**Hand-over after the visit: steering servo for radio-controlled cars**

The customer builds steering modules for a large maker of radio-controlled cars and boats. They need a standard-size digital servo: a small electric actuator that turns a horn to a commanded angle. Volume is 100,000 a year. Their contract is reopened every year and warranty returns count against them, so tray, horn and receiver stay as they are and failures must be few.

**It must fit**
- Tray opening 41 x 20.5 mm; four 4.5 mm grommets on 48.8 x 10 mm. The horn's axis is on the long centre line, 10.2 mm from the opening's centre.
- Room: 30 mm below the tray's top face, 20 mm above it, 65 mm lengthways on top.
- Horn: 25-tooth V serration, 5.95 mm over the tips, M3 screw.
- Receiver: 4.8 to 7.4 V, three-way plug at 2.54 mm pitch rated 3 A, 300 mm lead, pulses of 900 to 2100 microseconds.

**It must do**
- 1.6 N m at stall and 60 degrees in 0.18 s unloaded, both on 6 V.
- Lift 1 kg on a 25 mm horn in normal running.
- Turn 105 degrees each way, and not lose its position if the linkage forces it further.
- No more than 1.5 degrees of free play at the horn.
- Survive a full stall anywhere in its travel; wheels jam against kerbs.
- Weigh no more than 70 g.
- Work from -10 to +50 degrees C, dry but dusty.
- Open with a screwdriver, as their bench repairs returns.

Our works has presses, die casting, sintering, plastics and rubber moulding, turning, gear cutting, heat treatment, plating and electronics assembly, with outside suppliers for motors, bearings, fasteners and cable.

## Design

**What the steering asks of the output**

One kilogram on a 25 mm horn is 1 x 9.81 x 0.025 = 0.25 N m, the running load. Stall is 1.6 N m on 6 V. On 7.4 V it would be more, so the board limits the current to 2.7 A, which holds the output to about 1.7 N m. That is the most the motor's current can put on the output; a sudden jam at speed adds the rotor's momentum. At stall a 25 mm horn also pulls sideways with 1.6 / 0.025 = 64 N.

**Filling a 20 mm wide body**

The opening allows a body of 40.4 x 20 mm. A motor 17 mm across and 18 mm long takes the whole width at one end. The output stands 10 mm from the other end, with the position sensor under it. From the base up come a 0.8 mm floor, 1.5 mm for chips, the 0.8 mm board and the motor. That puts the underside of the gear deck at 21.1 mm.

| Choice | Taken | Alternative, and why it loses |
|---|---|---|
| Motor | Upright, pinion up | Lying lengthways: its shaft is square to the output and needs a right-angle gear |
| Reduction | Four spur stages | Three stages: 6.5 to 1 each. A 10-tooth pinion then needs 65 teeth, 19.5 mm at module 0.3, in an 18 mm room |
| Lower output bearing | In a skirt under the output wheel, on a 6 mm spigot | In the deck: its seat needs 5 mm of radius, and the first wheel leaves 3.5 mm |
| Position sensor | Potentiometer keyed to the output | Magnet and chip: the board lies 22 mm below the output gear, so a second board is needed |
| Case | Glass-filled nylon | Die-cast aluminium: twice the density on about 14 g of case gives about 72 g, over the limit |

**Reaching 272 to 1**

The pairs are 10:51, 11:51, 9:37 and 10:28, which make 272. The motor gives 8.4 mN m at stall behind lead and bridge. With 70% efficiency, 8.4 x 272 x 0.7 = 1.6 N m. Its 15,200 rpm becomes 56 rpm, or 60 degrees in 0.18 s before the gears' drag.

Tooth forces at stall rise from 5.6 N at the motor (8.4 mN m / 1.5 mm) through about 22 and 84 N to 190 N at the output (1.6 N m / 8.4 mm). The modules follow: 0.3, 0.3, 0.4 and 0.6. Our finest hob is 0.3. The first wheel can be acetal (about 5.6 x 2.7 / (0.3 x 1.8) = 28 MPa, against a yield of 65, or 40 at 80 degrees C), the other wheels are heat-treated steel, and the three pinions after the motor's are case-hardened steel. Brass wheels would be quicker to cut, but at 1.7 N m their tooth roots would see 304 MPa against a yield of 310, with the rotor's momentum on top. The steel yields at about 750 MPa.

The first and third gears share a centre pin. The second runs on an outer pin directly over the motor, held by a tower that bridges the motor pinion. Its wheel is hat-shaped and drops over the tower, so its teeth stay low enough to meet the first pinion.

At stall the last mesh pushes with 210 N along the line of action. Taken as a point load on the centre pin, 210 x 5.2 x 5.8 / 11 gives 576 N mm, or 730 MPa in a 2 mm pin from this mesh alone. A 1.5 mm pin would see 1,740 MPa, about the yield of hardened bearing steel.

Each steel pinion's teeth run on as stubs into a matching toothed hole in its wheel. Flanks carry the torque, so the joint doesn't depend on friction.

**Holding the output straight**

Two 6 x 10 x 2.5 mm ball bearings have their centres 10.2 mm apart. The lower takes 76% of the mesh force, 159 N, and 193 N with the horn's pull. At 1.7 N m that becomes 205 N against a static rating of 218 N. The spigot sees 193 N x 1.25 mm over 19 mm³, about 13 MPa.

The 5 mm neck under the serration is drilled for the M3 screw. At 1.7 N m its shear stress is 80 MPa; with 18 MPa of bending from the horn that equals 140 MPa, which the steel carries with ease at a yield of 750.

**Ending the travel**

A 2 mm steel pin in the output wheel meets two buttresses in the top cover at 110 degrees each way, 5 degrees past the commanded travel. The potentiometer covers 240 degrees, so it never runs off its track. At 1.6 N m the pin pushes with 254 N at 6.3 mm radius. Bending is 254 x 1.7 / 0.785 = 550 MPa, moderate for steel at 45 HRC, which yields near 1,300.

**Pieces and processes at 100,000 a year**

| Pieces | Material | Process, and what it asks |
|---|---|---|
| Top cover, middle case, bottom cover | PA6-GF30 | Injection moulded; 0.5 degree draft, walls near 1 mm |
| Output gear | 42CrMo4, quenched and tempered before cutting | Turned, hobbed, serration broached; skirt smaller than the tooth roots |
| Second and third wheel | 42CrMo4, quenched and tempered before cutting | Turned, broached, hobbed |
| First, second and third pinion | 16MnCr5 | Turned, bores reamed, hobbed, case-hardened, stubs ground |
| First wheel | Acetal | Injection moulded with its teeth |
| Motor pinion, pin bushes | Brass C360 | Turned; the pinion hobbed |
| Potentiometer key | PA6 | Injection moulded |
| Cable boot | NBR | Moulded, with a side core for the lead |
| Label | PET film | Die cut |
| Control board | FR4 | Etched, placed, reflowed |

Bought in: motor with a knurled shaft, 5 kilohm potentiometer, bearings, hardened pins, screws, and the lead with its plug.

**Lead and wiring**

The three cores pass through a rubber boot, squeezed in a notch of the bottom cover, and are soldered to the board. The lead is ordered 300 mm long and drawn at half that. The motor's two tags solder straight into the board. Three loose wires to the potentiometer let the board be wired outside the case.

**Putting it together and opening it**

1. Press the lower bush into the deck. Fit motor and potentiometer from below, then the board and boot.
2. Tilt the first gear's rim under the tower's cap and let it down level. Add both pins and the second gear.
3. Lower the output gear, with its bearing, key and stop pin, onto the spigot, then the third gear. Grease the teeth.
4. Lower the top cover straight down. Two hollow dowels set it on the middle case.
5. Add the bottom cover, four long screws and the label.

The same four screws open the servo again, and the label covers none of them.

**Check against the brief**

| Target | Verdict |
|---|---|
| Opening, holes, horn axis | Met: 40.4 x 20 mm body, 0.25 mm free per side at the tightest. The boot stands out 6.9 mm and must be tilted or folded through; to be tested |
| Room | Met below the tray face and lengthways: 26.5 and 54.6 mm. Above, 17.4 mm before grommet flanges leaves 2.6 mm for them, the horn's top and its screw head; the customer must give their heights |
| 70 g | Met: 58 g |
| Horn | Met: 25 teeth, 5.95 mm, M3 |
| Receiver, plug, lead | Plug and lead met: 3 A, 300 mm. The supply range, the 2.7 A limit and the pulse response depend on the board and its program; to be tested |
| 1.6 N m, 0.18 s | Torque reached by calculation without margin; to be tested. Speed: a likely miss, as 0.18 s needs 15,120 of the bare motor's 15,200 rpm and the gears' drag takes more than that 0.5%. The motor must be faster at the same torque, within the plug's 3 A |
| 1 kg on 25 mm | Met: 0.25 N m, under a sixth of stall |
| 105 degrees each way, no overrun | Travel met, with stops at 110. Whether the plastic stops hold against the linkage is to be tested |
| 1.5 degrees play | Tooth thinning gives 0.6 degrees; with clearances, just under 1 is estimated. Centres 0.07 mm wide, as tolerated, add 0.6 (2 x 0.07 x tan 25 over 8.4 mm, plus the third mesh's share): about 1.6, a miss until the tolerance is tightened as below. To be tested |
| Stall anywhere | Steady stall: to be tested. The steel wheels' tooth roots are estimated at 286 MPa against a yield of about 750. Jam at speed: not proven, to be tested. The steel teeth yield at 1.6 x 750 / 286 = 4.2 N m, 2.5 times what the motor's current can give, but the lower bearing reaches its static rating at 1.7 x 218 / 205 = 1.8 N m. What the rotor's momentum adds depends on how far linkage and tyre give |
| -10 to +50 degrees C | To be tested |
| Dust | To be tested |
| Screwdriver repair | Met for opening: four screws. Changing the motor or the board also takes a soldering iron |
| 100,000 a year | Processes suit it; not costed |
| Few returns | Not shown: brushes, potentiometer track and teeth need an endurance run, over a life to be agreed with the customer |

One weak spot I don't accept untested: the lower bearing has little left at 1.7 N m, and a kerb can ask for more. Samples must be jammed at speed before release, which also tries the steel teeth and the acetal wheel. The linkage's give must be asked of the customer and the peak worked out; above 1.8 N m a stronger lower bearing is needed.

Other weak spots:
- The last mesh loses its backlash if its centres close by 0.054 mm (0.05 / 2 tan 25). The mouldings' tolerance allows 0.07 mm; whether the play in bores and bearings then keeps the teeth free is to be tested. The position tolerance must come down from 0.14 to 0.10 mm, which allows 0.05.
- The deck's dust lip stops short of the output wheel, which leaves a plain seam there, and the bearings are open. This isn't settled before the dust test; grit inside calls for shielded bearings, 3 mm wide, and seals at the shaft and along that seam.
- Tilting the first gear in takes a practised hand.

design.py (build123d, millimetres) builds the pieces and their assembly, and ends with product, the parts list, where each made piece names the folder of its shop programs. Its other words: bodies: what moves as one, the first standing still; joins: how the copies of a body hold; joints: a tree, each at 0 in the pose drawn; couples: gears, screws, belts and cables; cables: drawn only; order: each copy with the way it comes from, and how far; show: about six seconds of the product at work; stands: false if it is held, hung or bolted down; mounted: what a wall, door or bench holds; yearly: how many are made in a year; spec: the ratings, loads, sizes and flows of such a product; turn: leaves its place by turning; drives: what moves each axis; tools: tool points with their payload; tolerances: datums, sizes and fits that matter, by piece. Part 1 of 2:

FILE: design.py
"""Standard-size digital servo, 16 kg cm: a three-part case, a brushed motor, four spur stages, a potentiometer and one board."""
import math
from collections import namedtuple

from build123d import *


# The servo's own frame: x from the cable end to the motor end, y across, z from the base toward the spline.
# Case
CASE_L, CASE_W, CORNER_R = 40.4, 20.0, 1.2  # at the upper seam; fits the 41 x 20.5 cut-out of a standard servo bay
DRAFT = 0.5
LOWER_SEAM, UPPER_SEAM, SHOULDER = 6.0, 26.4, 35.0
SEAM_BREAK, LEAD_IN = 0.12, 0.3
WALL, ROOF, INSIDE_R = 1.0, 1.2, 0.3
LIP_T, LIP_H, LIP_PLAY = 0.8, 1.0, 0.1  # the lips keep dust out
LEAN = (UPPER_SEAM - LOWER_SEAM) * math.tan(math.radians(DRAFT))
BASE_L, BASE_W = CASE_L - 2 * LEAN, CASE_W - 2 * LEAN
SCREW_X, SCREW_Y = 17.9, 7.7
SCREW_D, SCREW_L, SCREW_SEAT = 1.7, 32.0, 1.3
SCREW_CLEAR, SCREW_PILOT, PILOT_TOP, POST_R = 2.0, 1.45, 33.8, 1.8
CORNERS = [(sx * SCREW_X, sy * SCREW_Y) for sx in (-1, 1) for sy in (-1, 1)]
DOWELS = [CORNERS[0], CORNERS[3]]  # two hollow dowels round diagonal screws set the top cover on the middle case
DOWEL_D, DOWEL_BORE, DOWEL_L, DOWEL_PLAY, DOWEL_SLOT = 3.2, 1.8, 1.4, 0.03, 0.2  # the far socket is a slot along the diagonal

# Gear train, 272 to 1
LAST_CENTRES, CENTRES = 11.4, 9.2
# Module, pinion teeth, wheel teeth, the pinion's profile shift, pressure angle, centres, backlash off the pinion's and off the wheel's teeth
STAGE_1 = (0.3, 10, 51, 0.45, 20, CENTRES, 0.03, 0.03)
STAGE_2 = (0.3, 11, 51, 0.45, 20, CENTRES, 0.03, 0.03)
STAGE_3 = (0.4, 9, 37, 0.3, 25, CENTRES, 0.025, 0.045)
STAGE_4 = (0.6, 10, 28, 0.25, 25, LAST_CENTRES, 0.025, 0.025)
TOPPING = 0.04  # off the pinions' diameter, to leave their tips a land
OUTPUT_X = -10.2
CENTRE_X = OUTPUT_X + LAST_CENTRES
MOTOR_X = CENTRE_X + CENTRES  # the outer pin stands over the motor
END_PLAY = 0.2  # of each shaft; wheels that overlap still clear each other by 0.25 when it is used up
TRAVEL, OVERRUN = 105, 5  # degrees each way: commanded, and from there to the stops

# Top cover
LEDGE, EDGE_R = 0.4, 0.2
PLATFORM_TOP, PLATFORM_R, PLATFORM_W, PLATFORM_END = 37.0, 9.8, 17.8, 13.9
FIELD_X, FIELD_TOP, FRAME_TOP, FRAME_W = 1.9, 37.25, 37.5, 0.9
PAD_X, PAD_D, PAD_TOP = 1.4, 4.0, 37.8
STEP_R, STEP_TOP = 6.1, 36.3
BOSS_D, BOSS_TOP, CROWN_D, CROWN_TOP, SHAFT_HOLE = 13.0, 38.5, 11.2, 39.4, 6.3
EAR_SPAN, EAR_W, EAR_T, EAR_R = 54.6, 18.2, 2.5, 1.0
MOUNT_L, MOUNT_W, MOUNT_D, MOUNT_SLOT, MOUNT_BEVEL = 48.8, 10.0, 4.5, 2.6, 0.35  # standard servo mounting pattern, for 4.5 grommets
RIB_W, RIB_H, RIB_L = 1.2, 1.5, 6.9
STOP_FOOT, STOP_L, STOP_Y, CRADLE_DEPTH, WHEEL_ROOM = 31.7, 5.0, 3.7, 0.45, 0.3
FIELD_L, FIELD_W, FIELD_MID = PLATFORM_END - FIELD_X - 2 * FRAME_W, PLATFORM_W - 2 * FRAME_W, (FIELD_X + PLATFORM_END) / 2
LABEL_L, LABEL_W, LABEL_T, LABEL_R = FIELD_L - 0.2, FIELD_W - 0.2, 0.15, 0.6

# Middle case
DECK_UNDER, WELL_FLOOR, DECK_TOP = 21.1, 22.5, 23.2  # the first wheel runs in a well of the deck
DECK_POST_R, LIP_X = 2.55, -5.5  # the lip ends short of the output wheel
POCKET_R, POCKET_GAP, BAY_END = 8.75, 7.0, 4.5
TOWER_D, TOWER_BORE, TOWER_CEILING, TOWER_CAP_D, TOWER_TOP = 7.0, 4.5, 25.4, 4.0, 29.1
SPIGOT_FOOT_D, SPIGOT_SHOULDER_D, SPIGOT_ROOT_R, SPIGOT_BORE = 8.4, 6.9, 0.1, 3.2
DECK_RIB_W, DECK_RIB_H = 1.2, 1.5
PEG_X, PEG_Y, PEG_D, PEG_L, STAY_W = -14.0, 6.9, 1.2, 1.3, 2.1  # two stays reach down to the board; each ends in a shoulder and a peg

# Bottom cover
BEVEL_W, BEVEL_H, RELIEF_R = 1.5, 2.5, 1.9
FLOOR = 0.8  # it clears the board's tallest chips, the gate drivers
LEDGE_XS, LEDGE_L, LEDGE_W, LEDGE_GAP = (-12.2, 14.0), 1.4, 0.8, 0.15  # they shut the board in under the stays and the motor

# Output gear
SKIRT_Z, SKIRT_D, WHEEL_4_Z, WHEEL_4_T = 25.2, 14.0, 26.75, 4.35  # the skirt holds the lower bearing, below the mesh
BEARING, RING_T, UPPER_BEARING_Z = (6, 10, 2.5), 0.5, 35.4  # two open MR106: bore, outside, width
JOURNAL_D, RECESS_D, SEAT_D = 5.99, 9.99, 9.97  # the outer rings are pressed into gear and cover; the inner rings slip on spigot and journal
HUB_D, RELIEF_D, RELIEF_H = 6.8, 8.6, 0.3  # each shoulder bears on one ring only
SPLINE_D, SPLINE_ROOT, SPLINE_TEETH, SPLINE_ANGLE, SPLINE_LAND = 5.95, 5.4, 25, 90, 0.08  # V serration of the 25T standard servo horn
SPLINE_TOP, SPLINE_L, SPLINE_CHAMFER, NECK_D, NECK_L = 43.8, 3.3, 0.3, 5.0, 1.1
HORN_SCREW, HORN_THREAD, HORN_DRILL, HORN_DRILL_L, HORN_CHAMFER = 3.0, 5.0, 2.5, 7.0, 0.15  # M3 horn screw
KEY_L, KEY_W, KEY_H, KEY_CHAMFER = 5.0, 3.2, 2.5, 0.2
KEY_GRIP, KEY_SLOT, KEY_RIB_D = 0.08, (3.2, 1.4), 0.6  # tight in the gear, and by four ribs on the blade: no motion is lost
KEY_Z = SKIRT_Z + BEARING[2] + RELIEF_H
STOP_PIN_HOLE, STOP_PIN_DEPTH, STOP_PIN_L, STOP_PIN_R = 2.0, 3.2, 6.0, 6.3  # the pin is pressed to the floor of a blind hole
STOP_PIN_D = 2.06  # it is drawn plain, at the crests of its knurl
STOP_PIN_Z = WHEEL_4_Z + WHEEL_4_T - STOP_PIN_DEPTH

# Compound gears: each pinion's teeth run on as stubs, which are pressed into a matching, countersunk hole in its wheel
PIN_D, GEAR_BORE = 2.0, 2.02  # the bores are reamed, as the shop grinds none so small; a thin case moves them by 0.002
STEEL_GRIP, ACETAL_GRIP, SINK_ANGLE = 0.02, 0.08, 118  # the stubs' ground tips centre and hold the wheel; their flanks carry the torque
PINION_1_Z, PINION_1_L, STUB_1_D, WHEEL_1_Z, WHEEL_1_T = 23.75, 2.95, 3.6, 22.9, 1.8
PINION_2_Z, PINION_2_L, STUB_2_D, WHEEL_2_Z, WHEEL_2_T = 29.2, 5.5, 3.9, 25.2, 1.1
PINION_3_Z, PINION_3_L, STUB_3_D, WHEEL_3_Z, WHEEL_3_T = WHEEL_4_Z, 7.85, 6.5, 31.65, 2.8
WEB_T, DISH_D = 0.9, 12.4  # the first wheel is dished over the centre pin's boss
HAT_D, HAT_BORE, HAT_H, HAT_TOP_T = 9.8, 7.8, 5.9, 1.7
MOTOR_PINION_Z, MOTOR_PINION_L, MOTOR_PINION_BORE = 22.6, 2.4, 1.5  # it is pressed on until the shaft's end meets the anvil

# Gear pins and their three bushes, whose faces stand proud of the plastic and take the gears' thrust
BUSH_D, BUSH_L, BUSH_BORE, BUSH_PROUD, BUSH_CHAMFER, BUSH_BOSS_D = 4.0, 1.7, PIN_D, 0.15, 0.15, 6.4  # reamed H7 for the h5 pins: a push fit
BUSH_GRIP = 0.03  # its knurl stands 0.05 higher and bites into the seat; the body is drawn plain
CENTRE_PIN_Z, CENTRE_PIN_L, OUTER_PIN_Z, OUTER_PIN_L = 22.0, 14.8, 26.3, 10.0
OUTER_PIN_GRIP = 0.02  # in the tower; the pin is also shut in at both ends
CENTRE_ROOF = CENTRE_PIN_Z + BUSH_L + PINION_1_L + PINION_3_L + END_PLAY
OUTER_ROOF = TOWER_TOP + PINION_2_L + END_PLAY

# Motor, potentiometer and board
MOTOR_D, MOTOR_L, MOTOR_SHAFT, MOTOR_BOSS_D, MOTOR_BOSS_H = 17.0, 18.0, 1.5, 5.0, 1.0
MOTOR_HOLES, MOTOR_SCREW_D, MOTOR_SCREW_L, MOTOR_THREAD_L = 11.0, 1.6, 4.0, 2.6
KNURL_D = 1.58  # the straight knurl on the shaft's end bites into the pinion's drilled bore; it is drawn plain, at its crests
END_CAP_D, END_CAP_H = 16.0, 0.6  # the plastic end cap keeps the can off the board
TAG_PITCH, TAG_W, TAG_T, TAG_L = 12.0, 1.4, 0.3, 2.0
POT_W, POT_H, POT_BUSH_D, POT_BUSH_H, POT_SHAFT, BLADE_T, BLADE_L = 10.0, 4.5, 4.5, 1.2, 3.0, 1.2, 3.0
POT_LUGS, POT_LUG_T, POT_BOSS_D, POT_SCREW_D, POT_SCREW_L, POT_PILOT = 13.6, 1.0, 3.4, 1.6, 6.0, 1.35
POT_GAP = 0.5  # it seats on its lugs alone
POT_Z = DECK_UNDER - POT_GAP
POT_TAG_X, POT_TAG_PITCH, POT_TAG_L = 2.0, 2.5, 2.0
BOARD_T, BOARD_W, BOARD_X0, BOARD_X1, BOARD_CUT, BOARD_HOLE = 0.8, 15.2, -15.6, 17.8, 3.4, 5.5
BOARD_PLAY, PEG_PLAY = 0.3, 0.05  # to the cover's walls, and to the pegs
BOARD_TOP = DECK_UNDER - MOTOR_L  # its back lies on the motor's end cap and on the stays; the chips face the bottom cover
LEAD_PADS, LEAD_HOLE = [(-8.2, 2.0 * k) for k in (-1, 0, 1)], 0.9  # signal, plus, ground
POT_PADS, POT_HOLE = [(-9.6 + 1.8 * k, 5.4) for k in (-1, 0, 1)], 0.7  # +3.3 V, wiper, ground
TAG_PADS, TAG_HOLE = [(MOTOR_X, side * TAG_PITCH / 2) for side in (-1, 1)], 1.7

# Boot, lead and plug
WIRE_D, POT_WIRE_D, LEAD_GRIP = 1.3, 0.8, 0.15
BOOT_Z = 4.5
NOTCH_W, NOTCH_H = 5.8, 3.0
BOOT_FLANGE = (7.2, 4.2, 1.0)  # wide, high, long
BOOT_NECK = (NOTCH_W, NOTCH_H + 0.3, WALL + 0.2)  # the case squeezes it onto the lead
BOOT_ROOT, BOOT_COLLAR, BOOT_TIP = (6.4, 3.3, 0.8), (7.6, 3.9, 1.1), (5.8, 2.6, 5.0)
PLUG_L, PLUG_W, PLUG_T, PLUG_PITCH, CONTACT_W, CONTACT_L = 14.0, 7.9, 2.7, 2.54, 1.6, 10.0  # JR servo plug

UP, DOWN = (Align.CENTER, Align.CENTER, Align.MIN), (Align.CENTER, Align.CENTER, Align.MAX)


Gear = namedtuple("Gear", "module teeth shift angle thinning topping")


def involute(angle):
    return math.tan(angle) - angle


def pinion_of(stage):
    module, teeth, _, shift, angle, _, thinning, _ = stage
    return Gear(module, teeth, shift, angle, thinning, TOPPING)


def wheel_of(stage):
    """Its profile shift is what the centres leave over."""
    module, pinion_teeth, teeth, pinion_shift, angle, centres, _, thinning = stage
    cut, mean = math.radians(angle), (pinion_teeth + teeth) / 2
    working = math.acos(module * mean * math.cos(cut) / centres)
    shift = mean * (involute(working) - involute(cut)) / math.tan(cut) - pinion_shift
    return Gear(module, teeth, round(shift, 2), angle, thinning, 0)


def tip_d(gear):
    return gear.module * (gear.teeth + 2 + 2 * gear.shift) - gear.topping


def root_d(gear):
    return gear.module * (gear.teeth - 2.5 + 2 * gear.shift)


def polar(radius, degrees):
    return radius * math.cos(math.radians(degrees)), radius * math.sin(math.radians(degrees))


def half_tooth(gear, radius):
    """Half the angle that an involute tooth fills at that radius, in degrees."""
    angle, pitch_r = math.radians(gear.angle), gear.module * gear.teeth / 2
    thickness = gear.module * (math.pi / 2 + 2 * gear.shift * math.tan(angle)) - gear.thinning
    roll = math.acos(min(1, pitch_r * math.cos(angle) / radius))
    return math.degrees(thickness / (2 * pitch_r) + involute(angle) - involute(roll))


def tooth_gaps(gear):
    """What the hob takes from a gear's blank: a ring with the teeth left out, whose roots are round. A tooth points along +x."""
    root, tip, pitch = root_d(gear) / 2, tip_d(gear) / 2 + 0.005, 360 / gear.teeth
    low = root + 0.2 * gear.module
    start = max(low, gear.module * gear.teeth / 2 * math.cos(math.radians(gear.angle)))
    flank = [(r, half_tooth(gear, r)) for r in (start + (tip - start) * (k / 5) ** 1.5 for k in range(6))]
    foot = flank[0][1]
    with BuildLine(mode=Mode.PRIVATE) as tooth:
        for side in (-1, 1):
            Spline(*[polar(r, side * a) for r, a in flank])
        Line(polar(tip, -flank[-1][1]), polar(tip, flank[-1][1]))
        ThreePointArc(polar(start, foot), polar(root, pitch / 2), polar(start, pitch - foot))
    outline = Wire([edge.rotate(Axis.Z, k * pitch) for k in range(gear.teeth) for edge in tooth.edges()])
    return Face(Wire.make_circle(tip + gear.module), [outline])


def stub_hole_points(gear, hole_d):
    """The toothed hole that takes a pinion's stubs: tight on their tips, close on their flanks."""
    inner, outer = root_d(gear) / 2 + 0.25 * gear.module, hole_d / 2
    side = [(r, half_tooth(gear, r) + math.degrees(0.01 / r)) for r in (inner, (inner + outer) / 2, outer)]
    tooth = [(r, -a) for r, a in side] + [(outer, 0)] + side[::-1]
    return [polar(r, a + k * 360 / gear.teeth) for k in range(gear.teeth) for r, a in tooth]


def stub_hole(gear, hole_d):
    with BuildSketch() as hole:
        Polygon(*stub_hole_points(gear, hole_d), align=None)
    return hole.sketch


def stub_sink(stub_d):
    """The countersink that leads a pinion's stubs into their hole: its radius, and the depth of its point."""
    radius = stub_d / 2 + 0.05
    return radius, radius / math.tan(math.radians(SINK_ANGLE / 2))


def section(*points):
    """Half the section of a round piece, from (radius, z) corners."""
    with BuildSketch(Plane.XZ) as half:
        Polygon(*points, align=None)
    return half.sketch


def corner_posts(radius):
    """The four corners of the case, each rounded about its screw."""
    size = 4 * radius
    with BuildSketch() as posts:
        with Locations(*[(x + math.copysign(radius, x), y + math.copysign(radius, y)) for x, y in CORNERS]):
            RectangleRounded(size, size, radius)
    return posts.sketch


def level(z):
    return Plane.XY.offset(z)


def facing_down(z):
    return Plane((0, 0, z), (1, 0, 0), (0, 0, -1))


def outer_edges(part, z):
    """The outlines of the level faces at height z."""
    faces = part.faces().filter_by(Plane.XY).filter_by_position(Axis.Z, z - 0.001, z + 0.001)
    return [edge for face in faces for edge in face.outer_wire().edges()]


def sharp_corners(sketch):
    """The corners of a sketch's outline at which its edges don't run on smoothly."""
    edges = sketch.face().outer_wire().order_edges()
    bends = [one @ 1 for one, other in zip(edges, [*edges[1:], edges[0]]) if (one % 1).get_angle(other % 0) > 10]
    return [corner for corner in sketch.vertices() if any((corner.center() - bend).length < 0.001 for bend in bends)]


def hollow(outline, z, height):
    """A room that rises from an outline at height z, with draft and with its corners rounded."""
    with BuildPart() as room:
        extrude(outline.moved(Pos(Z=z)), amount=height, dir=(0, 0, 1))
        draft(room.faces() - room.faces().filter_by(Plane.XY), level(z), DRAFT)
        fillet(outer_edges(room, z + height), INSIDE_R)
    return room.part


def open_room(outline, z, top):
    """A room that is open upward, from an outline at height z, with draft."""
    with BuildPart() as room:
        extrude(outline.moved(Pos(Z=z)), amount=top - z, dir=(0, 0, 1))
        draft(room.faces() - room.faces().filter_by(Plane.XY), level(z), -DRAFT)
    return room.part


def platform_outline(inset):
    """The raised roof over the gears: round over the output, straight to the label's end."""
    with BuildSketch() as outline:
        with Locations((OUTPUT_X, 0)):
            Circle(PLATFORM_R - inset)
            Rectangle(PLATFORM_END - inset - OUTPUT_X, PLATFORM_W - 2 * inset, align=(Align.MIN, Align.CENTER))
        fillet(outline.vertices().filter_by_position(Axis.X, OUTPUT_X, 0), 3)
        fillet(outline.vertices().group_by(Axis.X)[-1], 0.7)
    return outline.sketch


def make_top_cover():
    ceiling, seat_top = PLATFORM_TOP - ROOF, UPPER_BEARING_Z + BEARING[2]
    with BuildPart() as cover:
        # Shell, with a small ledge round its shoulder
        with BuildSketch(level(UPPER_SEAM)):
            RectangleRounded(CASE_L, CASE_W, CORNER_R)
        extrude(amount=SHOULDER - LEDGE - UPPER_SEAM, taper=DRAFT)
        fillet(outer_edges(cover, SHOULDER - LEDGE), EDGE_R)
        with BuildSketch(level(SHOULDER - LEDGE)):
            RectangleRounded(CASE_L - 2.4 * LEDGE, CASE_W - 2.4 * LEDGE, CORNER_R - LEDGE)
        extrude(amount=LEDGE)
        fillet(outer_edges(cover, SHOULDER), EDGE_R)
        # Half-round step over the second gear, and the platform
        with BuildSketch(level(SHOULDER)):
            with Locations((MOTOR_X, 0)):
                Circle(STEP_R)
        extrude(amount=STEP_TOP - SHOULDER)
        fillet(outer_edges(cover, STEP_TOP), EDGE_R)
        with BuildPart() as platform:
            with BuildSketch(level(SHOULDER - 2 * LEDGE)):
                add(platform_outline(0))
            extrude(amount=FRAME_TOP - SHOULDER + 2 * LEDGE)
            with Locations((FIELD_X, 0, PLATFORM_TOP)):
                Box(CASE_L, CASE_L, 1, align=(Align.MAX, Align.CENTER, Align.MIN), mode=Mode.SUBTRACT)
            rim = outer_edges(platform, PLATFORM_TOP) + outer_edges(platform, FRAME_TOP)
            fillet([edge for edge in rim if abs(edge.center().X - FIELD_X) > 0.01], 0.15)
        # Two-step boss round the output, and the pad over the centre pin
        for x, diameter, top in ((OUTPUT_X, BOSS_D, BOSS_TOP), (OUTPUT_X, CROWN_D, CROWN_TOP), (PAD_X, PAD_D, PAD_TOP)):
            with BuildSketch(level(PLATFORM_TOP)):
                with Locations((x, 0)):
                    Circle(diameter / 2)
            extrude(amount=top - PLATFORM_TOP)
            fillet(outer_edges(cover, top), EDGE_R)
        # The label's field, in a frame on all four sides; it cuts a flat on the pad
        with BuildSketch(level(FIELD_TOP)):
            with Locations((FIELD_MID, 0)):
                RectangleRounded(FIELD_L, FIELD_W, 0.5)
        extrude(amount=1, mode=Mode.SUBTRACT)
        # Ears with bevelled holes and open slots, and their ribs
        with BuildPart() as ears:
            with BuildSketch(level(UPPER_SEAM)):
                RectangleRounded(EAR_SPAN, EAR_W, EAR_R)
                with GridLocations(MOUNT_L, MOUNT_W, 2, 2):
                    Circle(MOUNT_D / 2, mode=Mode.SUBTRACT)
                with GridLocations(EAR_SPAN, MOUNT_W, 2, 2):
                    Rectangle(EAR_SPAN - MOUNT_L, MOUNT_SLOT, mode=Mode.SUBTRACT)
            extrude(amount=EAR_T)
            chamfer(outer_edges(ears, UPPER_SEAM + EAR_T), 0.15)
            with Locations(level(UPPER_SEAM + EAR_T)):
                with GridLocations(MOUNT_L, MOUNT_W, 2, 2):
                    Cone(MOUNT_D / 2 - 0.1, MOUNT_D / 2 + MOUNT_BEVEL, MOUNT_BEVEL + 0.1, align=DOWN, mode=Mode.SUBTRACT)
        with BuildSketch(Plane.XZ):
            root, top = CASE_L / 2, UPPER_SEAM + EAR_T
            Polygon((-root - RIB_L, top), (root + RIB_L, top), (root - LEDGE, top + RIB_H), (LEDGE - root, top + RIB_H), align=None)
        extrude(amount=RIB_W / 2, both=True)
        # Room for the gears
        with BuildSketch(mode=Mode.PRIVATE) as room:
            Rectangle(CASE_L - 2 * WALL, CASE_W - 2 * WALL)
            add(corner_posts(POST_R), mode=Mode.SUBTRACT)
            fillet(sharp_corners(room), 1.5 * INSIDE_R)
        add(hollow(room.sketch, UPPER_SEAM, SHOULDER - ROOF - UPPER_SEAM), mode=Mode.SUBTRACT)
        with BuildSketch(level(SHOULDER - ROOF)):
            add(platform_outline(ROOF))
            with Locations((CENTRE_X, 0)):
                Circle(tip_d(wheel_of(STAGE_3)) / 2 + WHEEL_ROOM)
        extrude(amount=PLATFORM_TOP - SHOULDER, mode=Mode.SUBTRACT)
        with BuildSketch(level(SHOULDER - ROOF)):
            with Locations((MOTOR_X, 0)):
                Circle(STEP_R - ROOF)
        extrude(amount=STEP_TOP - SHOULDER, mode=Mode.SUBTRACT)
        with Locations((OUTPUT_X, 0, UPPER_SEAM)):
            room_r = tip_d(wheel_of(STAGE_4)) / 2 + WHEEL_ROOM
            Cone(room_r, room_r - 0.05, STOP_FOOT - UPPER_SEAM, align=UP, mode=Mode.SUBTRACT)
        # Two stops for the pin in the output wheel: each cradles the pin, and is a buttress on wall and roof
        with BuildSketch(mode=Mode.PRIVATE) as stops:
            pin_place = Pos(OUTPUT_X, 0) * Rot(Z=180 - TRAVEL - OVERRUN) * Pos(STOP_PIN_R, 0)
            with Locations(pin_place * Pos(0, CRADLE_DEPTH - STOP_PIN_D / 2)):
                Rectangle(CASE_W / 2, STOP_L, align=(Align.CENTER, Align.MAX))
            with Locations(pin_place):
                Circle(STOP_PIN_D / 2, mode=Mode.SUBTRACT)
            for x, diameter in ((OUTPUT_X, SEAT_D), (CENTRE_X, tip_d(wheel_of(STAGE_3)))):
                with Locations((x, 0)):
                    Circle(diameter / 2 + WHEEL_ROOM, mode=Mode.SUBTRACT)
            with Locations((0, STOP_Y)):
                Rectangle(CASE_L, CASE_W / 2 - WALL / 2 - STOP_Y, align=(Align.CENTER, Align.MIN), mode=Mode.INTERSECT)
            mirror(about=Plane.XZ)
        with BuildSketch(level(STOP_FOOT)):
            add(stops.sketch)
        extrude(amount=SHOULDER - ROOF / 2 - STOP_FOOT)
        with BuildSketch(level(SHOULDER - ROOF / 2)):
            add(stops.sketch)
            add(platform_outline(ROOF / 2), mode=Mode.INTERSECT)
        extrude(amount=PLATFORM_TOP - SHOULDER)
        # Seats of the upper bearing and of the two pins' bushes
        for x, boss_d, seat_d, foot, top, lead_in in (
            (OUTPUT_X, BOSS_D - 0.4, SEAT_D, UPPER_BEARING_Z - LEAD_IN, seat_top, LEAD_IN),
            (CENTRE_X, BUSH_BOSS_D, BUSH_D - BUSH_GRIP, CENTRE_ROOF + BUSH_PROUD, CENTRE_ROOF + BUSH_L, BUSH_CHAMFER),
            (MOTOR_X, BUSH_BOSS_D, BUSH_D - BUSH_GRIP, OUTER_ROOF + BUSH_PROUD, OUTER_ROOF + BUSH_L, BUSH_CHAMFER),
        ):
            with Locations((x, 0, foot)):
                Cylinder(boss_d / 2, ceiling - foot, align=UP)
                Cylinder(seat_d / 2, top - foot, align=UP, mode=Mode.SUBTRACT)
                Cone(seat_d / 2 + lead_in, seat_d / 2, lead_in, align=UP, mode=Mode.SUBTRACT)
        with Locations((CENTRE_X, 0, CENTRE_PIN_Z + CENTRE_PIN_L + END_PLAY)):
            Cylinder(PIN_D / 2 + 0.1, BUSH_L, align=DOWN, mode=Mode.SUBTRACT)  # the centre pin runs right through its bush
        with Locations((OUTPUT_X, 0, seat_top)):
            Cylinder(RELIEF_D / 2, RELIEF_H, align=UP, mode=Mode.SUBTRACT)
            Cylinder(SHAFT_HOLE / 2, CROWN_TOP - seat_top, align=UP, mode=Mode.SUBTRACT)
        # Hollow dowels, and the pilot holes of the case screws
        with Locations(*[(x, y, UPPER_SEAM) for x, y in DOWELS]):
            Cylinder(DOWEL_D / 2, DOWEL_L, align=DOWN)
        chamfer(outer_edges(cover, UPPER_SEAM - DOWEL_L), LEAD_IN)
        with Locations(*[(x, y, UPPER_SEAM) for x, y in CORNERS]):
            Cylinder(DOWEL_BORE / 2, DOWEL_L, align=DOWN, mode=Mode.SUBTRACT)
            Cylinder(SCREW_PILOT / 2, PILOT_TOP - UPPER_SEAM, align=UP, mode=Mode.SUBTRACT)
            Cone(DOWEL_BORE / 2, SCREW_PILOT / 2, 0.5, align=UP, mode=Mode.SUBTRACT)
    return cover.part


def tower_bore():
    """The seat of the motor's boss, a whole ring in the deck, and above it the room for its pinion."""
    with BuildPart() as bore:
        with Locations((MOTOR_X, 0, DECK_UNDER)):
            Cylinder(MOTOR_BOSS_D / 2, WELL_FLOOR - DECK_UNDER, align=UP)
            Cone(MOTOR_BOSS_D / 2 + LEAD_IN, MOTOR_BOSS_D / 2, LEAD_IN, align=UP)
        with Locations((MOTOR_X, 0, WELL_FLOOR)):
            Cone(MOTOR_BOSS_D / 2, TOWER_BORE / 2, TOWER_CEILING - WELL_FLOOR, align=UP)
    return bore.part


def board_stay():
    """A rib on the bay's wall, which reaches down past the bottom cover's lip to the board's back; its peg stands in the board's cut corner."""
    outside, tie = PEG_Y + PEG_D / 2, LOWER_SEAM + LIP_H + 0.4
    with BuildPart() as stay:
        with BuildSketch(level(BOARD_TOP)):
            with Locations((PEG_X, outside)):
                Rectangle(PEG_D, STAY_W, align=(Align.CENTER, Align.MAX))
        extrude(amount=DECK_UNDER - BOARD_TOP, taper=-DRAFT)
        with BuildSketch(level(tie)):
            with Locations((PEG_X, PEG_Y)):
                Rectangle(PEG_D - 0.2, (BASE_W - WALL) / 2 - PEG_Y, align=(Align.CENTER, Align.MIN))
        extrude(amount=DECK_UNDER - tie, taper=-DRAFT)
        with Locations((PEG_X, PEG_Y, BOARD_TOP)):
            Cylinder(PEG_D / 2 - 0.01, PEG_L, align=DOWN)
        chamfer(outer_edges(stay, BOARD_TOP - PEG_L), LEAD_IN)
    return stay.part


def make_middle_case():
    lip_l, lip_w, lip_top = CASE_L - 2 * (WALL + LIP_PLAY), CASE_W - 2 * (WALL + LIP_PLAY), UPPER_SEAM + LIP_H
    spigot_top = SKIRT_Z + BEARING[2] - 0.1
    with BuildPart() as case:
        with BuildSketch(facing_down(UPPER_SEAM)):
            RectangleRounded(CASE_L, CASE_W, CORNER_R)
        extrude(amount=UPPER_SEAM - LOWER_SEAM, taper=DRAFT)
        chamfer(outer_edges(case, UPPER_SEAM) + outer_edges(case, LOWER_SEAM), SEAM_BREAK)
        # Lip inside the top cover, and the sunken gear deck
        with BuildSketch(level(UPPER_SEAM)):
            with Locations((LIP_X, 0)):
                Rectangle(lip_l / 2 - LIP_X, lip_w, align=(Align.MIN, Align.CENTER))
        extrude(amount=LIP_H)
        chamfer(outer_edges(case, lip_top), LEAD_IN)
        with BuildSketch(level(UPPER_SEAM)):
            add(corner_posts(DECK_POST_R))
        extrude(amount=LIP_H, mode=Mode.SUBTRACT)
        with BuildSketch(mode=Mode.PRIVATE) as deck:
            Rectangle(lip_l - 2 * WALL, lip_w - 2 * WALL)
            add(corner_posts(DECK_POST_R), mode=Mode.SUBTRACT)
            with Locations((MOTOR_X, 0)):
                Circle(tip_d(wheel_of(STAGE_2)) / 2 + WHEEL_ROOM)
        add(open_room(deck.sketch, DECK_TOP, lip_top), mode=Mode.SUBTRACT)
        # Bay for potentiometer and capacitor, the motor's pocket, and the board's stays
        with BuildSketch(mode=Mode.PRIVATE) as room:
            with Locations((BAY_END, 0)):
                Rectangle(BASE_L / 2 - WALL + BAY_END, BASE_W - 2 * WALL, align=(Align.MAX, Align.CENTER))
            add(corner_posts(POST_R + 0.1), mode=Mode.SUBTRACT)
            with Locations((MOTOR_X, 0)):
                Circle(POCKET_R + WALL, mode=Mode.SUBTRACT)
                Circle(POCKET_R)
                Rectangle(POCKET_R + 2 * WALL, POCKET_GAP, align=(Align.MAX, Align.CENTER))
            fillet(sharp_corners(room), 1.5 * INSIDE_R)
        add(hollow(room.sketch, LOWER_SEAM, DECK_UNDER - LOWER_SEAM), mode=Mode.SUBTRACT)
        stay = board_stay()
        add(stay)
        mirror(stay, about=Plane.XZ)
        # Holes of the case screws, and the sockets of the dowels
        with BuildSketch(facing_down(UPPER_SEAM)):
            with Locations(*CORNERS):
                Circle(SCREW_CLEAR / 2 + LEAN - 0.05)
        extrude(amount=UPPER_SEAM - LOWER_SEAM, taper=DRAFT, mode=Mode.SUBTRACT)
        with BuildSketch(level(UPPER_SEAM)):
            with Locations(DOWELS[0]):
                Circle((DOWEL_D + DOWEL_PLAY) / 2)
            with Locations(DOWELS[1]):
                SlotCenterToCenter(DOWEL_SLOT, DOWEL_D + DOWEL_PLAY, rotation=math.degrees(math.atan2(SCREW_Y, SCREW_X)))
        extrude(amount=-DOWEL_L - LEAD_IN, mode=Mode.SUBTRACT)
        # Tower that carries the outer pin over the motor pinion
        with BuildSketch(level(DECK_TOP)):
            with Locations((MOTOR_X, 0)):
                Circle(TOWER_D / 2)
        extrude(amount=TOWER_TOP - DECK_TOP, taper=DRAFT)
        # Spigot of the lower bearing, with a round root, on a cone and three ribs
        with BuildPart() as spigot:
            with Locations((OUTPUT_X, 0, DECK_TOP)):
                Cone(SPIGOT_FOOT_D / 2, SPIGOT_SHOULDER_D / 2, SKIRT_Z - DECK_TOP, align=UP)
                Cylinder(JOURNAL_D / 2, spigot_top - DECK_TOP, align=UP)
            fillet(spigot.edges().filter_by(GeomType.CIRCLE).filter_by_position(Axis.Z, SKIRT_Z - 0.01, SKIRT_Z + 0.01).sort_by(SortBy.RADIUS)[0], SPIGOT_ROOT_R)
            chamfer(outer_edges(spigot, spigot_top), LEAD_IN)
        with BuildSketch(level(DECK_TOP)):
            with Locations((OUTPUT_X, 0)):
                Rectangle(DECK_RIB_W, lip_w - WALL)
                Rectangle(lip_l / 2 + OUTPUT_X - WALL / 2, DECK_RIB_W, align=(Align.MAX, Align.CENTER))
        extrude(amount=DECK_RIB_H)
        with BuildSketch(level(DECK_UNDER)):
            with Locations((OUTPUT_X, 0)):
                Circle(SPIGOT_BORE / 2 + 0.07)
        extrude(amount=spigot_top - DECK_UNDER, taper=DRAFT, mode=Mode.SUBTRACT)
        # Well of the first wheel; it opens the tower's side, and only the pin's cap hangs over it
        with BuildSketch(level(WELL_FLOOR)):
            with Locations((CENTRE_X, 0)):
                Circle(tip_d(wheel_of(STAGE_1)) / 2 + WHEEL_ROOM)
        extrude(amount=TOWER_TOP - WELL_FLOOR, taper=-DRAFT, mode=Mode.SUBTRACT)
        with BuildSketch(level(TOWER_CEILING)):
            with Locations((MOTOR_X, 0)):
                Circle(TOWER_CAP_D / 2)
        extrude(amount=TOWER_TOP - TOWER_CEILING, taper=DRAFT)
        add(tower_bore(), mode=Mode.SUBTRACT)
        with Locations((MOTOR_X, 0, DECK_UNDER)):
            with GridLocations(0, MOTOR_HOLES, 1, 2):
                Cylinder(MOTOR_SCREW_D / 2 + 0.1, DECK_TOP - DECK_UNDER, align=UP, mode=Mode.SUBTRACT)
        # Seats of the centre pin's bush and of the outer pin
        boss_top = CENTRE_PIN_Z + BUSH_L - BUSH_PROUD
        with Locations((CENTRE_X, 0, WELL_FLOOR)):
            Cylinder(BUSH_BOSS_D / 2, boss_top - WELL_FLOOR, align=UP)
        for x, diameter, foot, top in ((MOTOR_X, PIN_D - OUTER_PIN_GRIP, OUTER_PIN_Z, TOWER_TOP), (CENTRE_X, BUSH_D - BUSH_GRIP, CENTRE_PIN_Z, boss_top)):
            with Locations((x, 0, top)):
                Cylinder(diameter / 2, top - foot, align=DOWN, mode=Mode.SUBTRACT)
                Cone(diameter / 2, diameter / 2 + BUSH_CHAMFER, BUSH_CHAMFER, align=DOWN, mode=Mode.SUBTRACT)
        # Seat of the potentiometer: a pilot, two cheeks and two screw bosses
        with Locations((OUTPUT_X, 0, DECK_UNDER)):
            Cylinder(POT_BUSH_D / 2 + 0.05, POT_BUSH_H - POT_GAP + 0.2, align=UP, mode=Mode.SUBTRACT)
            Cone(POT_BUSH_D / 2 + LEAD_IN, POT_BUSH_D / 2, LEAD_IN, align=UP, mode=Mode.SUBTRACT)
            with GridLocations(POT_W + 0.3 + WALL, 0, 2, 1):
                Box(WALL, POT_W * 0.7, POT_H / 2, align=DOWN)
            with GridLocations(0, POT_LUGS, 1, 2):
                Cone(POT_BOSS_D / 2, POT_BOSS_D / 2 + 0.035, POT_GAP + POT_H - POT_LUG_T, align=DOWN)
            with GridLocations(0, POT_LUGS + POT_BOSS_D, 1, 2):
                Box(POT_BOSS_D * 0.7, 1.5 * WALL, POT_H - POT_LUG_T, align=DOWN)  # ties each boss to its wall
        with Locations((OUTPUT_X, 0, POT_Z - POT_H + POT_LUG_T)):
            with GridLocations(0, POT_LUGS, 1, 2):
                Cylinder(POT_PILOT / 2, POT_SCREW_L - POT_LUG_T + 0.5, align=UP, mode=Mode.SUBTRACT)
    return case.part


def make_bottom_cover():
    lip_w, ledge_top = BASE_W - 2 * (WALL + LIP_PLAY), BOARD_TOP - BOARD_T - LEDGE_GAP
    room_l, room_w = 2 * (BOARD_X1 + BOARD_PLAY), lip_w - 2 * LIP_T
    with BuildPart() as cover:
        with BuildSketch(facing_down(LOWER_SEAM)):
            RectangleRounded(BASE_L, BASE_W, CORNER_R)
        extrude(amount=LOWER_SEAM - BEVEL_H, taper=DRAFT)
        # Bevel round the base, and reliefs for the screw heads
        for z, inset in ((BEVEL_H, (LOWER_SEAM - BEVEL_H) * math.tan(math.radians(DRAFT))), (0, BEVEL_W)):
            with BuildSketch(level(z)):
                RectangleRounded(BASE_L - 2 * inset, BASE_W - 2 * inset, max(CORNER_R - inset, 0.6))
        loft(ruled=True)
        extrude(corner_posts(RELIEF_R), amount=SCREW_SEAT, mode=Mode.SUBTRACT)
        # Lips that centre it in the middle case
        with BuildSketch(level(LOWER_SEAM)):
            with Locations((POST_R + 0.5 - SCREW_X, 0)):
                Rectangle(SCREW_X + BAY_END - POST_R - 0.9, lip_w, align=(Align.MIN, Align.CENTER))
        extrude(amount=LIP_H)
        chamfer(outer_edges(cover, LOWER_SEAM + LIP_H), LEAD_IN)
        # Room for the board, with four ledges, and for the motor's end
        with BuildSketch(level(FLOOR)):
            Rectangle(room_l, room_w)
            add(corner_posts(RELIEF_R + WALL), mode=Mode.SUBTRACT)
            with Locations(*[(x, side * room_w / 2) for x in LEDGE_XS for side in (-1, 1)]):
                Rectangle(LEDGE_L, 2 * LEDGE_W, mode=Mode.SUBTRACT)
        extrude(amount=ledge_top - FLOOR, mode=Mode.SUBTRACT)
        fillet([edge for edge in outer_edges(cover, FLOOR) if edge.length > BOARD_W], INSIDE_R)
        with BuildSketch(level(ledge_top)):
            Rectangle(room_l, room_w)
            add(corner_posts(POST_R + 0.1), mode=Mode.SUBTRACT)
        extrude(amount=LOWER_SEAM, taper=-DRAFT, mode=Mode.SUBTRACT)
        with BuildSketch(level(LOWER_SEAM + LIP_H - LEAD_IN)):
            Rectangle(room_l, room_w)
        extrude(amount=LEAD_IN, taper=-45, mode=Mode.SUBTRACT)  # leads the lips over the board
        with Locations((MOTOR_X, 0, BOARD_TOP - 0.2)):
            Cylinder(POCKET_R, LOWER_SEAM, align=UP, mode=Mode.SUBTRACT)
        with Locations(*[(x, y, SCREW_SEAT) for x, y in CORNERS]):
            Cylinder(SCREW_CLEAR / 2, LOWER_SEAM, align=UP, mode=Mode.SUBTRACT)
        # Notch for the boot, with room for its flange behind the wall
        with Locations((-BASE_L / 2, 0, LOWER_SEAM)):
            Box(4 * WALL, NOTCH_W, NOTCH_H, align=DOWN, mode=Mode.SUBTRACT)
        with BuildSketch(level(BOOT_Z - BOOT_FLANGE[1] / 2 - 0.2)):
            with Locations((WALL - BASE_L / 2, 0)):
                Rectangle(3 * WALL, BOOT_FLANGE[0] + 0.4, align=(Align.MIN, Align.CENTER))
        extrude(amount=LOWER_SEAM, taper=-DRAFT, mode=Mode.SUBTRACT)
    return cover.part


def make_label():
    """Its print is left off."""
    with BuildPart() as label:
        with BuildSketch():
            RectangleRounded(LABEL_L, LABEL_W, LABEL_R)
        extrude(amount=LABEL_T)
    return label.part


def boot_slot():
    """It grips the three cores of the lead."""
    with BuildSketch(mode=Mode.PRIVATE) as slot:
        SlotOverall(3 * WIRE_D - LEAD_GRIP, WIRE_D - LEAD_GRIP)
    return slot.sketch


def make_boot():
    """Along z from the outside of the case wall; x is across the lead."""
    with BuildPart() as boot:
        z = -BOOT_NECK[2] - BOOT_FLANGE[2]
        for width, height, length in (BOOT_FLANGE, BOOT_NECK, BOOT_ROOT, BOOT_COLLAR):
            with BuildSketch(level(z)):
                RectangleRounded(width, height, 0.3)
            extrude(amount=length)
            z += length
        fillet(outer_edges(boot, z), 0.2)
        with BuildSketch(level(z)):
            RectangleRounded(BOOT_COLLAR[0] - 0.5, BOOT_COLLAR[1] - 0.45, 0.4)
        with BuildSketch(level(z + BOOT_TIP[2])):
            RectangleRounded(*BOOT_TIP[:2], 0.4)
        loft()
        extrude(boot_slot(), amount=z + BOOT_TIP[2], both=True, mode=Mode.SUBTRACT)
    return boot.part


def output_profile():
    """Outside of the output gear's blank, (radius, z) from the skirt's underside to the spline's end: the skirt, the wheel, the shaft, the neck and the spline."""
    wheel_r, spline_r, under, top = tip_d(wheel_of(STAGE_4)) / 2, SPLINE_D / 2, WHEEL_4_Z - SKIRT_Z, SPLINE_TOP - SKIRT_Z
    face, shoulder, neck = under + WHEEL_4_T, UPPER_BEARING_Z - END_PLAY - SKIRT_Z, top - SPLINE_L
    return (
        [(SKIRT_D / 2 - 0.2, 0), (SKIRT_D / 2, 0.2), (SKIRT_D / 2, under), (wheel_r - 0.2, under), (wheel_r, under + 0.2)],
        [(wheel_r, face - 0.2), (wheel_r - 0.2, face)],
        [(HUB_D / 2, face), (HUB_D / 2, shoulder), (JOURNAL_D / 2, shoulder), (JOURNAL_D / 2, neck - NECK_L - 0.5)],
        [(NECK_D / 2, neck - NECK_L), (NECK_D / 2, neck), (spline_r - SPLINE_CHAMFER, neck)],
        [(spline_r, neck + SPLINE_CHAMFER), (spline_r, top - SPLINE_CHAMFER), (spline_r - SPLINE_CHAMFER, top)],
    )


def spline_points():
    """The serration's outline, four corners to a groove; the flanks run on a little past the tips."""
    root, depth = SPLINE_ROOT / 2, (SPLINE_D - SPLINE_ROOT) / 2 + 0.01
    mouth = SPLINE_LAND / 2 + depth * math.tan(math.radians(SPLINE_ANGLE / 2))
    groove = [Vector(root + depth, -mouth), Vector(root, -SPLINE_LAND / 2), Vector(root, SPLINE_LAND / 2), Vector(root + depth, mouth)]
    return [tuple(corner.rotate(Axis.Z, 360 * k / SPLINE_TEETH))[:2] for k in range(SPLINE_TEETH) for corner in groove]


def make_output_gear():
    recess_h, top = BEARING[2], SPLINE_TOP - SKIRT_Z
    point = HORN_DRILL / 2 / math.tan(math.radians(59))
    horn_hole = [(HORN_SCREW / 2 + HORN_CHAMFER, top), (HORN_SCREW / 2, top - HORN_CHAMFER), (HORN_SCREW / 2, top - HORN_THREAD), (HORN_DRILL / 2, top - HORN_THREAD), (HORN_DRILL / 2, top - HORN_DRILL_L), (0, top - HORN_DRILL_L - point)]
    recess = [(0, recess_h + RELIEF_H), (RELIEF_D / 2, recess_h + RELIEF_H), (RELIEF_D / 2, recess_h), (RECESS_D / 2, recess_h), (RECESS_D / 2, LEAD_IN), (RECESS_D / 2 + LEAD_IN, 0)]
    with BuildPart() as gear:
        revolve(section(*[corner for part in output_profile() for corner in part], *horn_hole, *recess), Axis.Z)
        extrude(tooth_gaps(wheel_of(STAGE_4)).moved(Pos(Z=WHEEL_4_Z - SKIRT_Z)), amount=WHEEL_4_T, mode=Mode.SUBTRACT)
        with BuildSketch(level(top - SPLINE_L)):
            Circle(SPLINE_D)
            Polygon(*spline_points(), align=None, mode=Mode.SUBTRACT)
        extrude(amount=SPLINE_L, mode=Mode.SUBTRACT)
        # Slot for the potentiometer key, and the stop pin's hole, behind a tooth that never meshes
        with BuildSketch(level(recess_h + RELIEF_H)):
            SlotOverall(KEY_L, KEY_W)
        extrude(amount=KEY_H, mode=Mode.SUBTRACT)
        with Locations((-STOP_PIN_R, 0, WHEEL_4_Z + WHEEL_4_T - SKIRT_Z)):
            Cylinder(STOP_PIN_HOLE / 2, STOP_PIN_DEPTH, align=DOWN, mode=Mode.SUBTRACT)
            Cone(0, *stub_sink(STOP_PIN_HOLE + 0.3), align=DOWN, mode=Mode.SUBTRACT)
    return gear.part


def make_pot_key():
    with BuildPart() as key:
        with BuildSketch():
            SlotOverall(KEY_L + KEY_GRIP, KEY_W + KEY_GRIP)
        extrude(amount=KEY_H)
        chamfer(outer_edges(key, 0) + outer_edges(key, KEY_H), KEY_CHAMFER)
        with BuildSketch():
            Rectangle(*KEY_SLOT)
            with GridLocations(0.6 * POT_SHAFT, BLADE_T - KEY_GRIP + KEY_RIB_D, 2, 2):
                Circle(KEY_RIB_D / 2, mode=Mode.SUBTRACT)
        extrude(amount=KEY_H, mode=Mode.SUBTRACT)
    return key.part


def pinion_profile(gear, length, stub_d, stub_l):
    """Outside of a pinion's blank, (radius, z), stub end first."""
    tip, stub = tip_d(gear) / 2, stub_d / 2
    return [(stub - LEAD_IN, 0), (stub, LEAD_IN), (stub, stub_l), (tip, stub_l), (tip, length - 0.1), (tip - 0.1, length)]


def pinion(gear, length, stub_d, stub_l):
    with BuildPart() as part:
        revolve(section((GEAR_BORE / 2, 0), *pinion_profile(gear, length, stub_d, stub_l), (GEAR_BORE / 2, length)), Axis.Z)
        extrude(tooth_gaps(gear), amount=length, mode=Mode.SUBTRACT)
    return part.part


def make_first_pinion():
    return pinion(*PINION_1)


def make_second_pinion():
    return pinion(*PINION_2)


def make_third_pinion():
    return pinion(*PINION_3)


def make_motor_pinion():
    gear = pinion_of(STAGE_1)
    with BuildPart() as part:
        Cylinder(tip_d(gear) / 2, MOTOR_PINION_L, align=UP)
        Cylinder(MOTOR_PINION_BORE / 2, MOTOR_PINION_L, align=UP, mode=Mode.SUBTRACT)
        Cone(MOTOR_PINION_BORE / 2 + BUSH_CHAMFER, MOTOR_PINION_BORE / 2, BUSH_CHAMFER, align=UP, mode=Mode.SUBTRACT)
        extrude(tooth_gaps(gear), amount=MOTOR_PINION_L, mode=Mode.SUBTRACT)
    return part.part


def make_first_wheel():
    gear = wheel_of(STAGE_1)
    with BuildPart() as wheel:
        Cylinder(tip_d(gear) / 2, WHEEL_1_T, align=UP)
        extrude(tooth_gaps(gear), amount=WHEEL_1_T, mode=Mode.SUBTRACT)
        Cone(DISH_D / 2, DISH_D / 2 - LEAD_IN, WHEEL_1_T - WEB_T, align=UP, mode=Mode.SUBTRACT)
        extrude(stub_hole(pinion_of(STAGE_2), STUB_1_D - ACETAL_GRIP), amount=WHEEL_1_T, mode=Mode.SUBTRACT)
        with Locations((0, 0, WHEEL_1_T)):
            Cone(0, *stub_sink(STUB_1_D), align=DOWN, mode=Mode.SUBTRACT)
    return wheel.part


def make_second_wheel():
    """Hat-shaped: it covers the tower."""
    gear = wheel_of(STAGE_2)
    tip, ceiling = tip_d(gear) / 2, HAT_H - HAT_TOP_T
    with BuildPart() as wheel:
        revolve(section((HAT_BORE / 2, 0), (tip, 0), (tip, WHEEL_2_T), (HAT_D / 2, WHEEL_2_T), (HAT_D / 2, HAT_H - 0.3), (HAT_D / 2 - 0.3, HAT_H), (0, HAT_H), (0, ceiling), (HAT_BORE / 2, ceiling)), Axis.Z)
        extrude(tooth_gaps(gear), amount=WHEEL_2_T, mode=Mode.SUBTRACT)
        extrude(stub_hole(pinion_of(STAGE_3), STUB_2_D - STEEL_GRIP), amount=HAT_H, mode=Mode.SUBTRACT)
        with Locations((0, 0, HAT_H)):
            Cone(0, *stub_sink(STUB_2_D), align=DOWN, mode=Mode.SUBTRACT)
    return wheel.part


def make_third_wheel():
    gear = wheel_of(STAGE_3)
    with BuildPart() as wheel:
        Cylinder(tip_d(gear) / 2, WHEEL_3_T, align=UP)
        chamfer(wheel.edges().filter_by(GeomType.CIRCLE), 0.1)
        extrude(tooth_gaps(gear), amount=WHEEL_3_T, mode=Mode.SUBTRACT)
        extrude(stub_hole(pinion_of(STAGE_4), STUB_3_D - STEEL_GRIP), amount=WHEEL_3_T, mode=Mode.SUBTRACT)
        with Locations(facing_down(0)):
            Cone(0, *stub_sink(STUB_3_D), align=DOWN, mode=Mode.SUBTRACT)
    return wheel.part


def make_pin_bush():
    """The same at both ends."""
    with BuildPart() as bush:
        Cylinder(BUSH_D / 2, BUSH_L, align=UP)
        Cylinder(BUSH_BORE / 2, BUSH_L, align=UP, mode=Mode.SUBTRACT)
        chamfer(bush.edges().filter_by(GeomType.CIRCLE), BUSH_CHAMFER)
    return bush.part


def board_outline():
    """In the board's own frame: x as in the case, its chip side up. The corners at the cable end are cut out for the pegs."""
    half, radius = BOARD_W / 2, PEG_D / 2 + PEG_PLAY
    side = [(BOARD_X0, PEG_Y - radius), (PEG_X + radius, PEG_Y - radius), (PEG_X + radius, half), (BOARD_X1 - BOARD_CUT, half), (BOARD_X1, half - BOARD_CUT)]
    with BuildSketch(mode=Mode.PRIVATE) as outline:
        Polygon(*[(x, -y) for x, y in side], *side[::-1], align=None)
        fillet(outline.vertices().group_by(Axis.X)[1].sort_by_distance((0, 0, 0))[:2], radius)
    return outline.sketch


def make_board():
    with BuildPart() as board:
        with BuildSketch():
            add(board_outline())
            with Locations((MOTOR_X, 0)):
                Circle(BOARD_HOLE / 2, mode=Mode.SUBTRACT)
            for pads, hole in ((LEAD_PADS, LEAD_HOLE), (POT_PADS, POT_HOLE), (TAG_PADS, TAG_HOLE)):
                with Locations(*[(x, -y) for x, y in pads]):
                    Circle(hole / 2, mode=Mode.SUBTRACT)
        extrude(amount=BOARD_T)
    return board.part

# Bought parts
def make_motor():
    """Can, magnets and end bell; its front face is z = 0."""
    shaft, gap = MOTOR_SHAFT / 2 + 0.02, 6.1
    with BuildPart() as motor:
        Cylinder(MOTOR_D / 2, MOTOR_L - END_CAP_H, align=DOWN)
        Cylinder(END_CAP_D / 2, MOTOR_L, align=DOWN)
        fillet(outer_edges(motor, 0), 0.6)
        with Locations((0, 0, -MOTOR_L / 2)):
            Cylinder(MOTOR_BOSS_D / 2 - 0.01, MOTOR_L + 2 * MOTOR_BOSS_H)
            Cylinder(gap, MOTOR_L - 2 * MOTOR_THREAD_L - 0.8, mode=Mode.SUBTRACT)
            Cylinder(shaft, 2 * MOTOR_L, mode=Mode.SUBTRACT)
        with GridLocations(0, MOTOR_HOLES, 1, 2):
            Cylinder(MOTOR_SCREW_D / 2, MOTOR_THREAD_L, align=DOWN, mode=Mode.SUBTRACT)
        with Locations((0, 0, -MOTOR_L)):
            with GridLocations(0, TAG_PITCH, 1, 2):
                Box(TAG_W, TAG_T, TAG_L, align=DOWN)
    return motor.part


def make_motor_rotor():
    """Shaft with its knurled end, three-pole armature and commutator."""
    with BuildPart() as rotor:
        with BuildSketch(level(-12.5)):
            Circle(5.8)
            with PolarLocations(5, 3):
                SlotOverall(5, 1.4, mode=Mode.SUBTRACT)
        extrude(amount=9)
        with Locations((0, 0, -12.5)):
            Cylinder(1.6, 2.2, align=DOWN)
        with Locations((0, 0, -MOTOR_L - MOTOR_BOSS_H + 0.2)):
            Cylinder(MOTOR_SHAFT / 2, MOTOR_L + MOTOR_BOSS_H - 0.2 + MOTOR_PINION_Z - DECK_UNDER, align=UP)
        with Locations((0, 0, MOTOR_PINION_Z - DECK_UNDER)):
            Cylinder(KNURL_D / 2, MOTOR_PINION_L, align=UP)
        chamfer(rotor.edges().sort_by(Axis.Z)[-1], 0.15)
    return rotor.part


def make_pot():
    """Its front face is z = 0."""
    with BuildPart() as pot:
        with BuildSketch():
            RectangleRounded(POT_W, POT_W, 1)
        extrude(amount=-POT_H)
        with BuildSketch(level(-POT_H)):
            SlotCenterToCenter(POT_LUGS, 3.2, rotation=90)
            with GridLocations(0, POT_LUGS, 1, 2):
                Circle(POT_SCREW_D / 2 + 0.1, mode=Mode.SUBTRACT)
        extrude(amount=POT_LUG_T)
        Cylinder(POT_BUSH_D / 2, POT_BUSH_H, align=UP)
        with Locations((0, 0, POT_BUSH_H)):
            Cylinder(POT_SHAFT / 2 + 0.02, POT_H, align=DOWN, mode=Mode.SUBTRACT)
        with Locations((0, 0, -POT_H / 2)):
            Cylinder(POT_W / 2 - 0.8, 1.4, mode=Mode.SUBTRACT)
        with Locations(*[(POT_TAG_X, k * POT_TAG_PITCH, -POT_H) for k in (-1, 0, 1)]):
            Box(0.3, 1.0, POT_TAG_L, align=DOWN)
    return pot.part


def make_pot_shaft():
    """Wiper disc and shaft, which ends in a blade."""
    top = KEY_Z + KEY_H - 0.3 - POT_Z
    with BuildPart() as shaft:
        with Locations((0, 0, top)):
            Cylinder(POT_SHAFT / 2, top + POT_H - POT_BUSH_H - 0.05, align=DOWN)
            with GridLocations(0, BLADE_T + POT_SHAFT, 1, 2):
                Box(POT_SHAFT, POT_SHAFT, BLADE_L, align=DOWN, mode=Mode.SUBTRACT)
        chamfer(outer_edges(shaft, top), 0.3)
        with Locations((0, 0, -POT_H / 2)):
            Cylinder(POT_W / 2 - 1, 1.3)
    return shaft.part


def make_inner_ring():
    bore, _, width = BEARING
    with BuildPart() as ring:
        Cylinder(bore / 2 + RING_T, width, align=UP)
        Cylinder(bore / 2, width, align=UP, mode=Mode.SUBTRACT)
        chamfer(ring.edges().filter_by(GeomType.CIRCLE).group_by(SortBy.RADIUS)[0], 0.12)
    return ring.part


def make_outer_ring():
    """With balls and cage, which lie a little below its faces."""
    bore, outside, width = BEARING
    with BuildPart() as ring:
        Cylinder(outside / 2, width, align=UP)
        chamfer(ring.edges().filter_by(GeomType.CIRCLE), 0.12)
        Cylinder(bore / 2 + RING_T + 0.02, width, align=UP, mode=Mode.SUBTRACT)
        with Locations((0, 0, 0), (0, 0, width)):
            Cylinder(outside / 2 - RING_T, 0.4, mode=Mode.SUBTRACT)
    return ring.part


def pin(diameter, length):
    with BuildPart() as part:
        Cylinder(diameter / 2, length, align=UP)
        chamfer(part.edges().filter_by(GeomType.CIRCLE), diameter / 10)
    return part.part


def make_centre_pin():
    return pin(PIN_D, CENTRE_PIN_L)


def make_outer_pin():
    return pin(PIN_D, OUTER_PIN_L)


def make_stop_pin():
    return pin(STOP_PIN_D, STOP_PIN_L)


def pan_screw(diameter, length, head_d, head_h, point_l, point_d):
    """A pan head screw with a cross recess."""
    with BuildPart() as screw:
        Cylinder(head_d / 2, head_h, align=UP)
        fillet(outer_edges(screw, head_h), head_h / 2)
        Cylinder(diameter / 2, length - point_l, align=DOWN)
        with Locations((0, 0, -length)):
            Cone(point_d / 2, diameter / 2, point_l, align=UP)
        for plane in (Plane.XZ, Plane.YZ):
            with BuildSketch(plane):
                with Locations((0, head_h)):
                    Trapezoid(0.55 * head_d, 0.65 * head_h, 60, rotation=180, align=(Align.CENTER, Align.MIN))
            extrude(amount=diameter / 8, both=True, mode=Mode.SUBTRACT)
    return screw.part


def make_case_screw():
    return pan_screw(SCREW_D, SCREW_L, 3.23, 1.41, 1.36, 0.34)


def make_pot_screw():
    return pan_screw(POT_SCREW_D, POT_SCREW_L, 3.04, 1.33, 1.28, 0.32)


def make_motor_screw():
    return pan_screw(MOTOR_SCREW_D, MOTOR_SCREW_L, 3.2, 1.3, 0.2, 1.2)


def make_plug():
    """Along x from the end where the wires enter; two bevelled edges key it in the receiver."""
    with BuildPart() as plug:
        Box(PLUG_L, PLUG_W, PLUG_T, align=(Align.MIN, Align.CENTER, Align.CENTER))
        chamfer(plug.edges().filter_by(Axis.X).group_by(Axis.Z)[0], 0.6)
        with GridLocations(0, PLUG_PITCH, 1, 3):
            Box(PLUG_L - 1, CONTACT_W, CONTACT_W, align=(Align.MIN, Align.CENTER, Align.CENTER), mode=Mode.SUBTRACT)
            Box(PLUG_L, 0.9, 0.9, align=(Align.MIN, Align.CENTER, Align.CENTER), mode=Mode.SUBTRACT)
            with Locations((PLUG_L / 2, 0)):
                Box(2.5, 1.2, PLUG_T, align=UP, mode=Mode.SUBTRACT)
    return plug.part


def make_plug_contact():
    with BuildPart() as contact:
        Box(CONTACT_L, CONTACT_W, CONTACT_W, align=(Align.MIN, Align.CENTER, Align.CENTER))
        with Locations((CONTACT_L, 0)):
            Box(6, 0.64, 0.64, align=(Align.MAX, Align.CENTER, Align.CENTER), mode=Mode.SUBTRACT)
    return contact.part


PINION_1 = (pinion_of(STAGE_2), PINION_1_L, STUB_1_D, WHEEL_1_Z + WHEEL_1_T - PINION_1_Z)
PINION_2 = (pinion_of(STAGE_3), PINION_2_L, STUB_2_D, WHEEL_2_Z + HAT_H - PINION_2_Z)
PINION_3 = (pinion_of(STAGE_4), PINION_3_L, STUB_3_D, PINION_3_Z + PINION_3_L - WHEEL_3_Z)

POSE = Location(Plane(origin=(SPLINE_TOP / 2, 0, EAR_SPAN / 2), x_dir=(0, 0, -1), z_dir=(-1, 0, 0)))
FLIP = Rot(X=180)
PLUG_Z = -58.0  # the lead is drawn at half its length
PLUG_PLACE = Pos(SPLINE_TOP / 2 - PLUG_Z, 0, PLUG_T / 2)


def at(x, y, z):
    return [round(v, 3) for v in (POSE * Pos(x, y, z)).position]


def way(x, y, z):
    return [round(v, 4) for v in (Vector(at(x, y, z)) - Vector(at(0, 0, 0))).normalized()]


def on_axis(x, z, turn=0):
    return POSE * Pos(x, 0, z) * Rot(Z=turn)


def meshed(stage, wheel_turn, toward):
    """How far a stage's pinion is turned to mesh with its wheel; it lies at the angle `toward` from the wheel."""
    pinion_teeth, wheel_teeth = stage[1:3]
    return toward + 180 + (180 - (wheel_turn - toward) * wheel_teeth) / pinion_teeth


TURN_3 = meshed(STAGE_4, 0, 0)
TURN_2 = meshed(STAGE_3, TURN_3, 0)
TURN_1 = meshed(STAGE_2, TURN_2, 180)
TURN_0 = meshed(STAGE_1, TURN_1, 0)
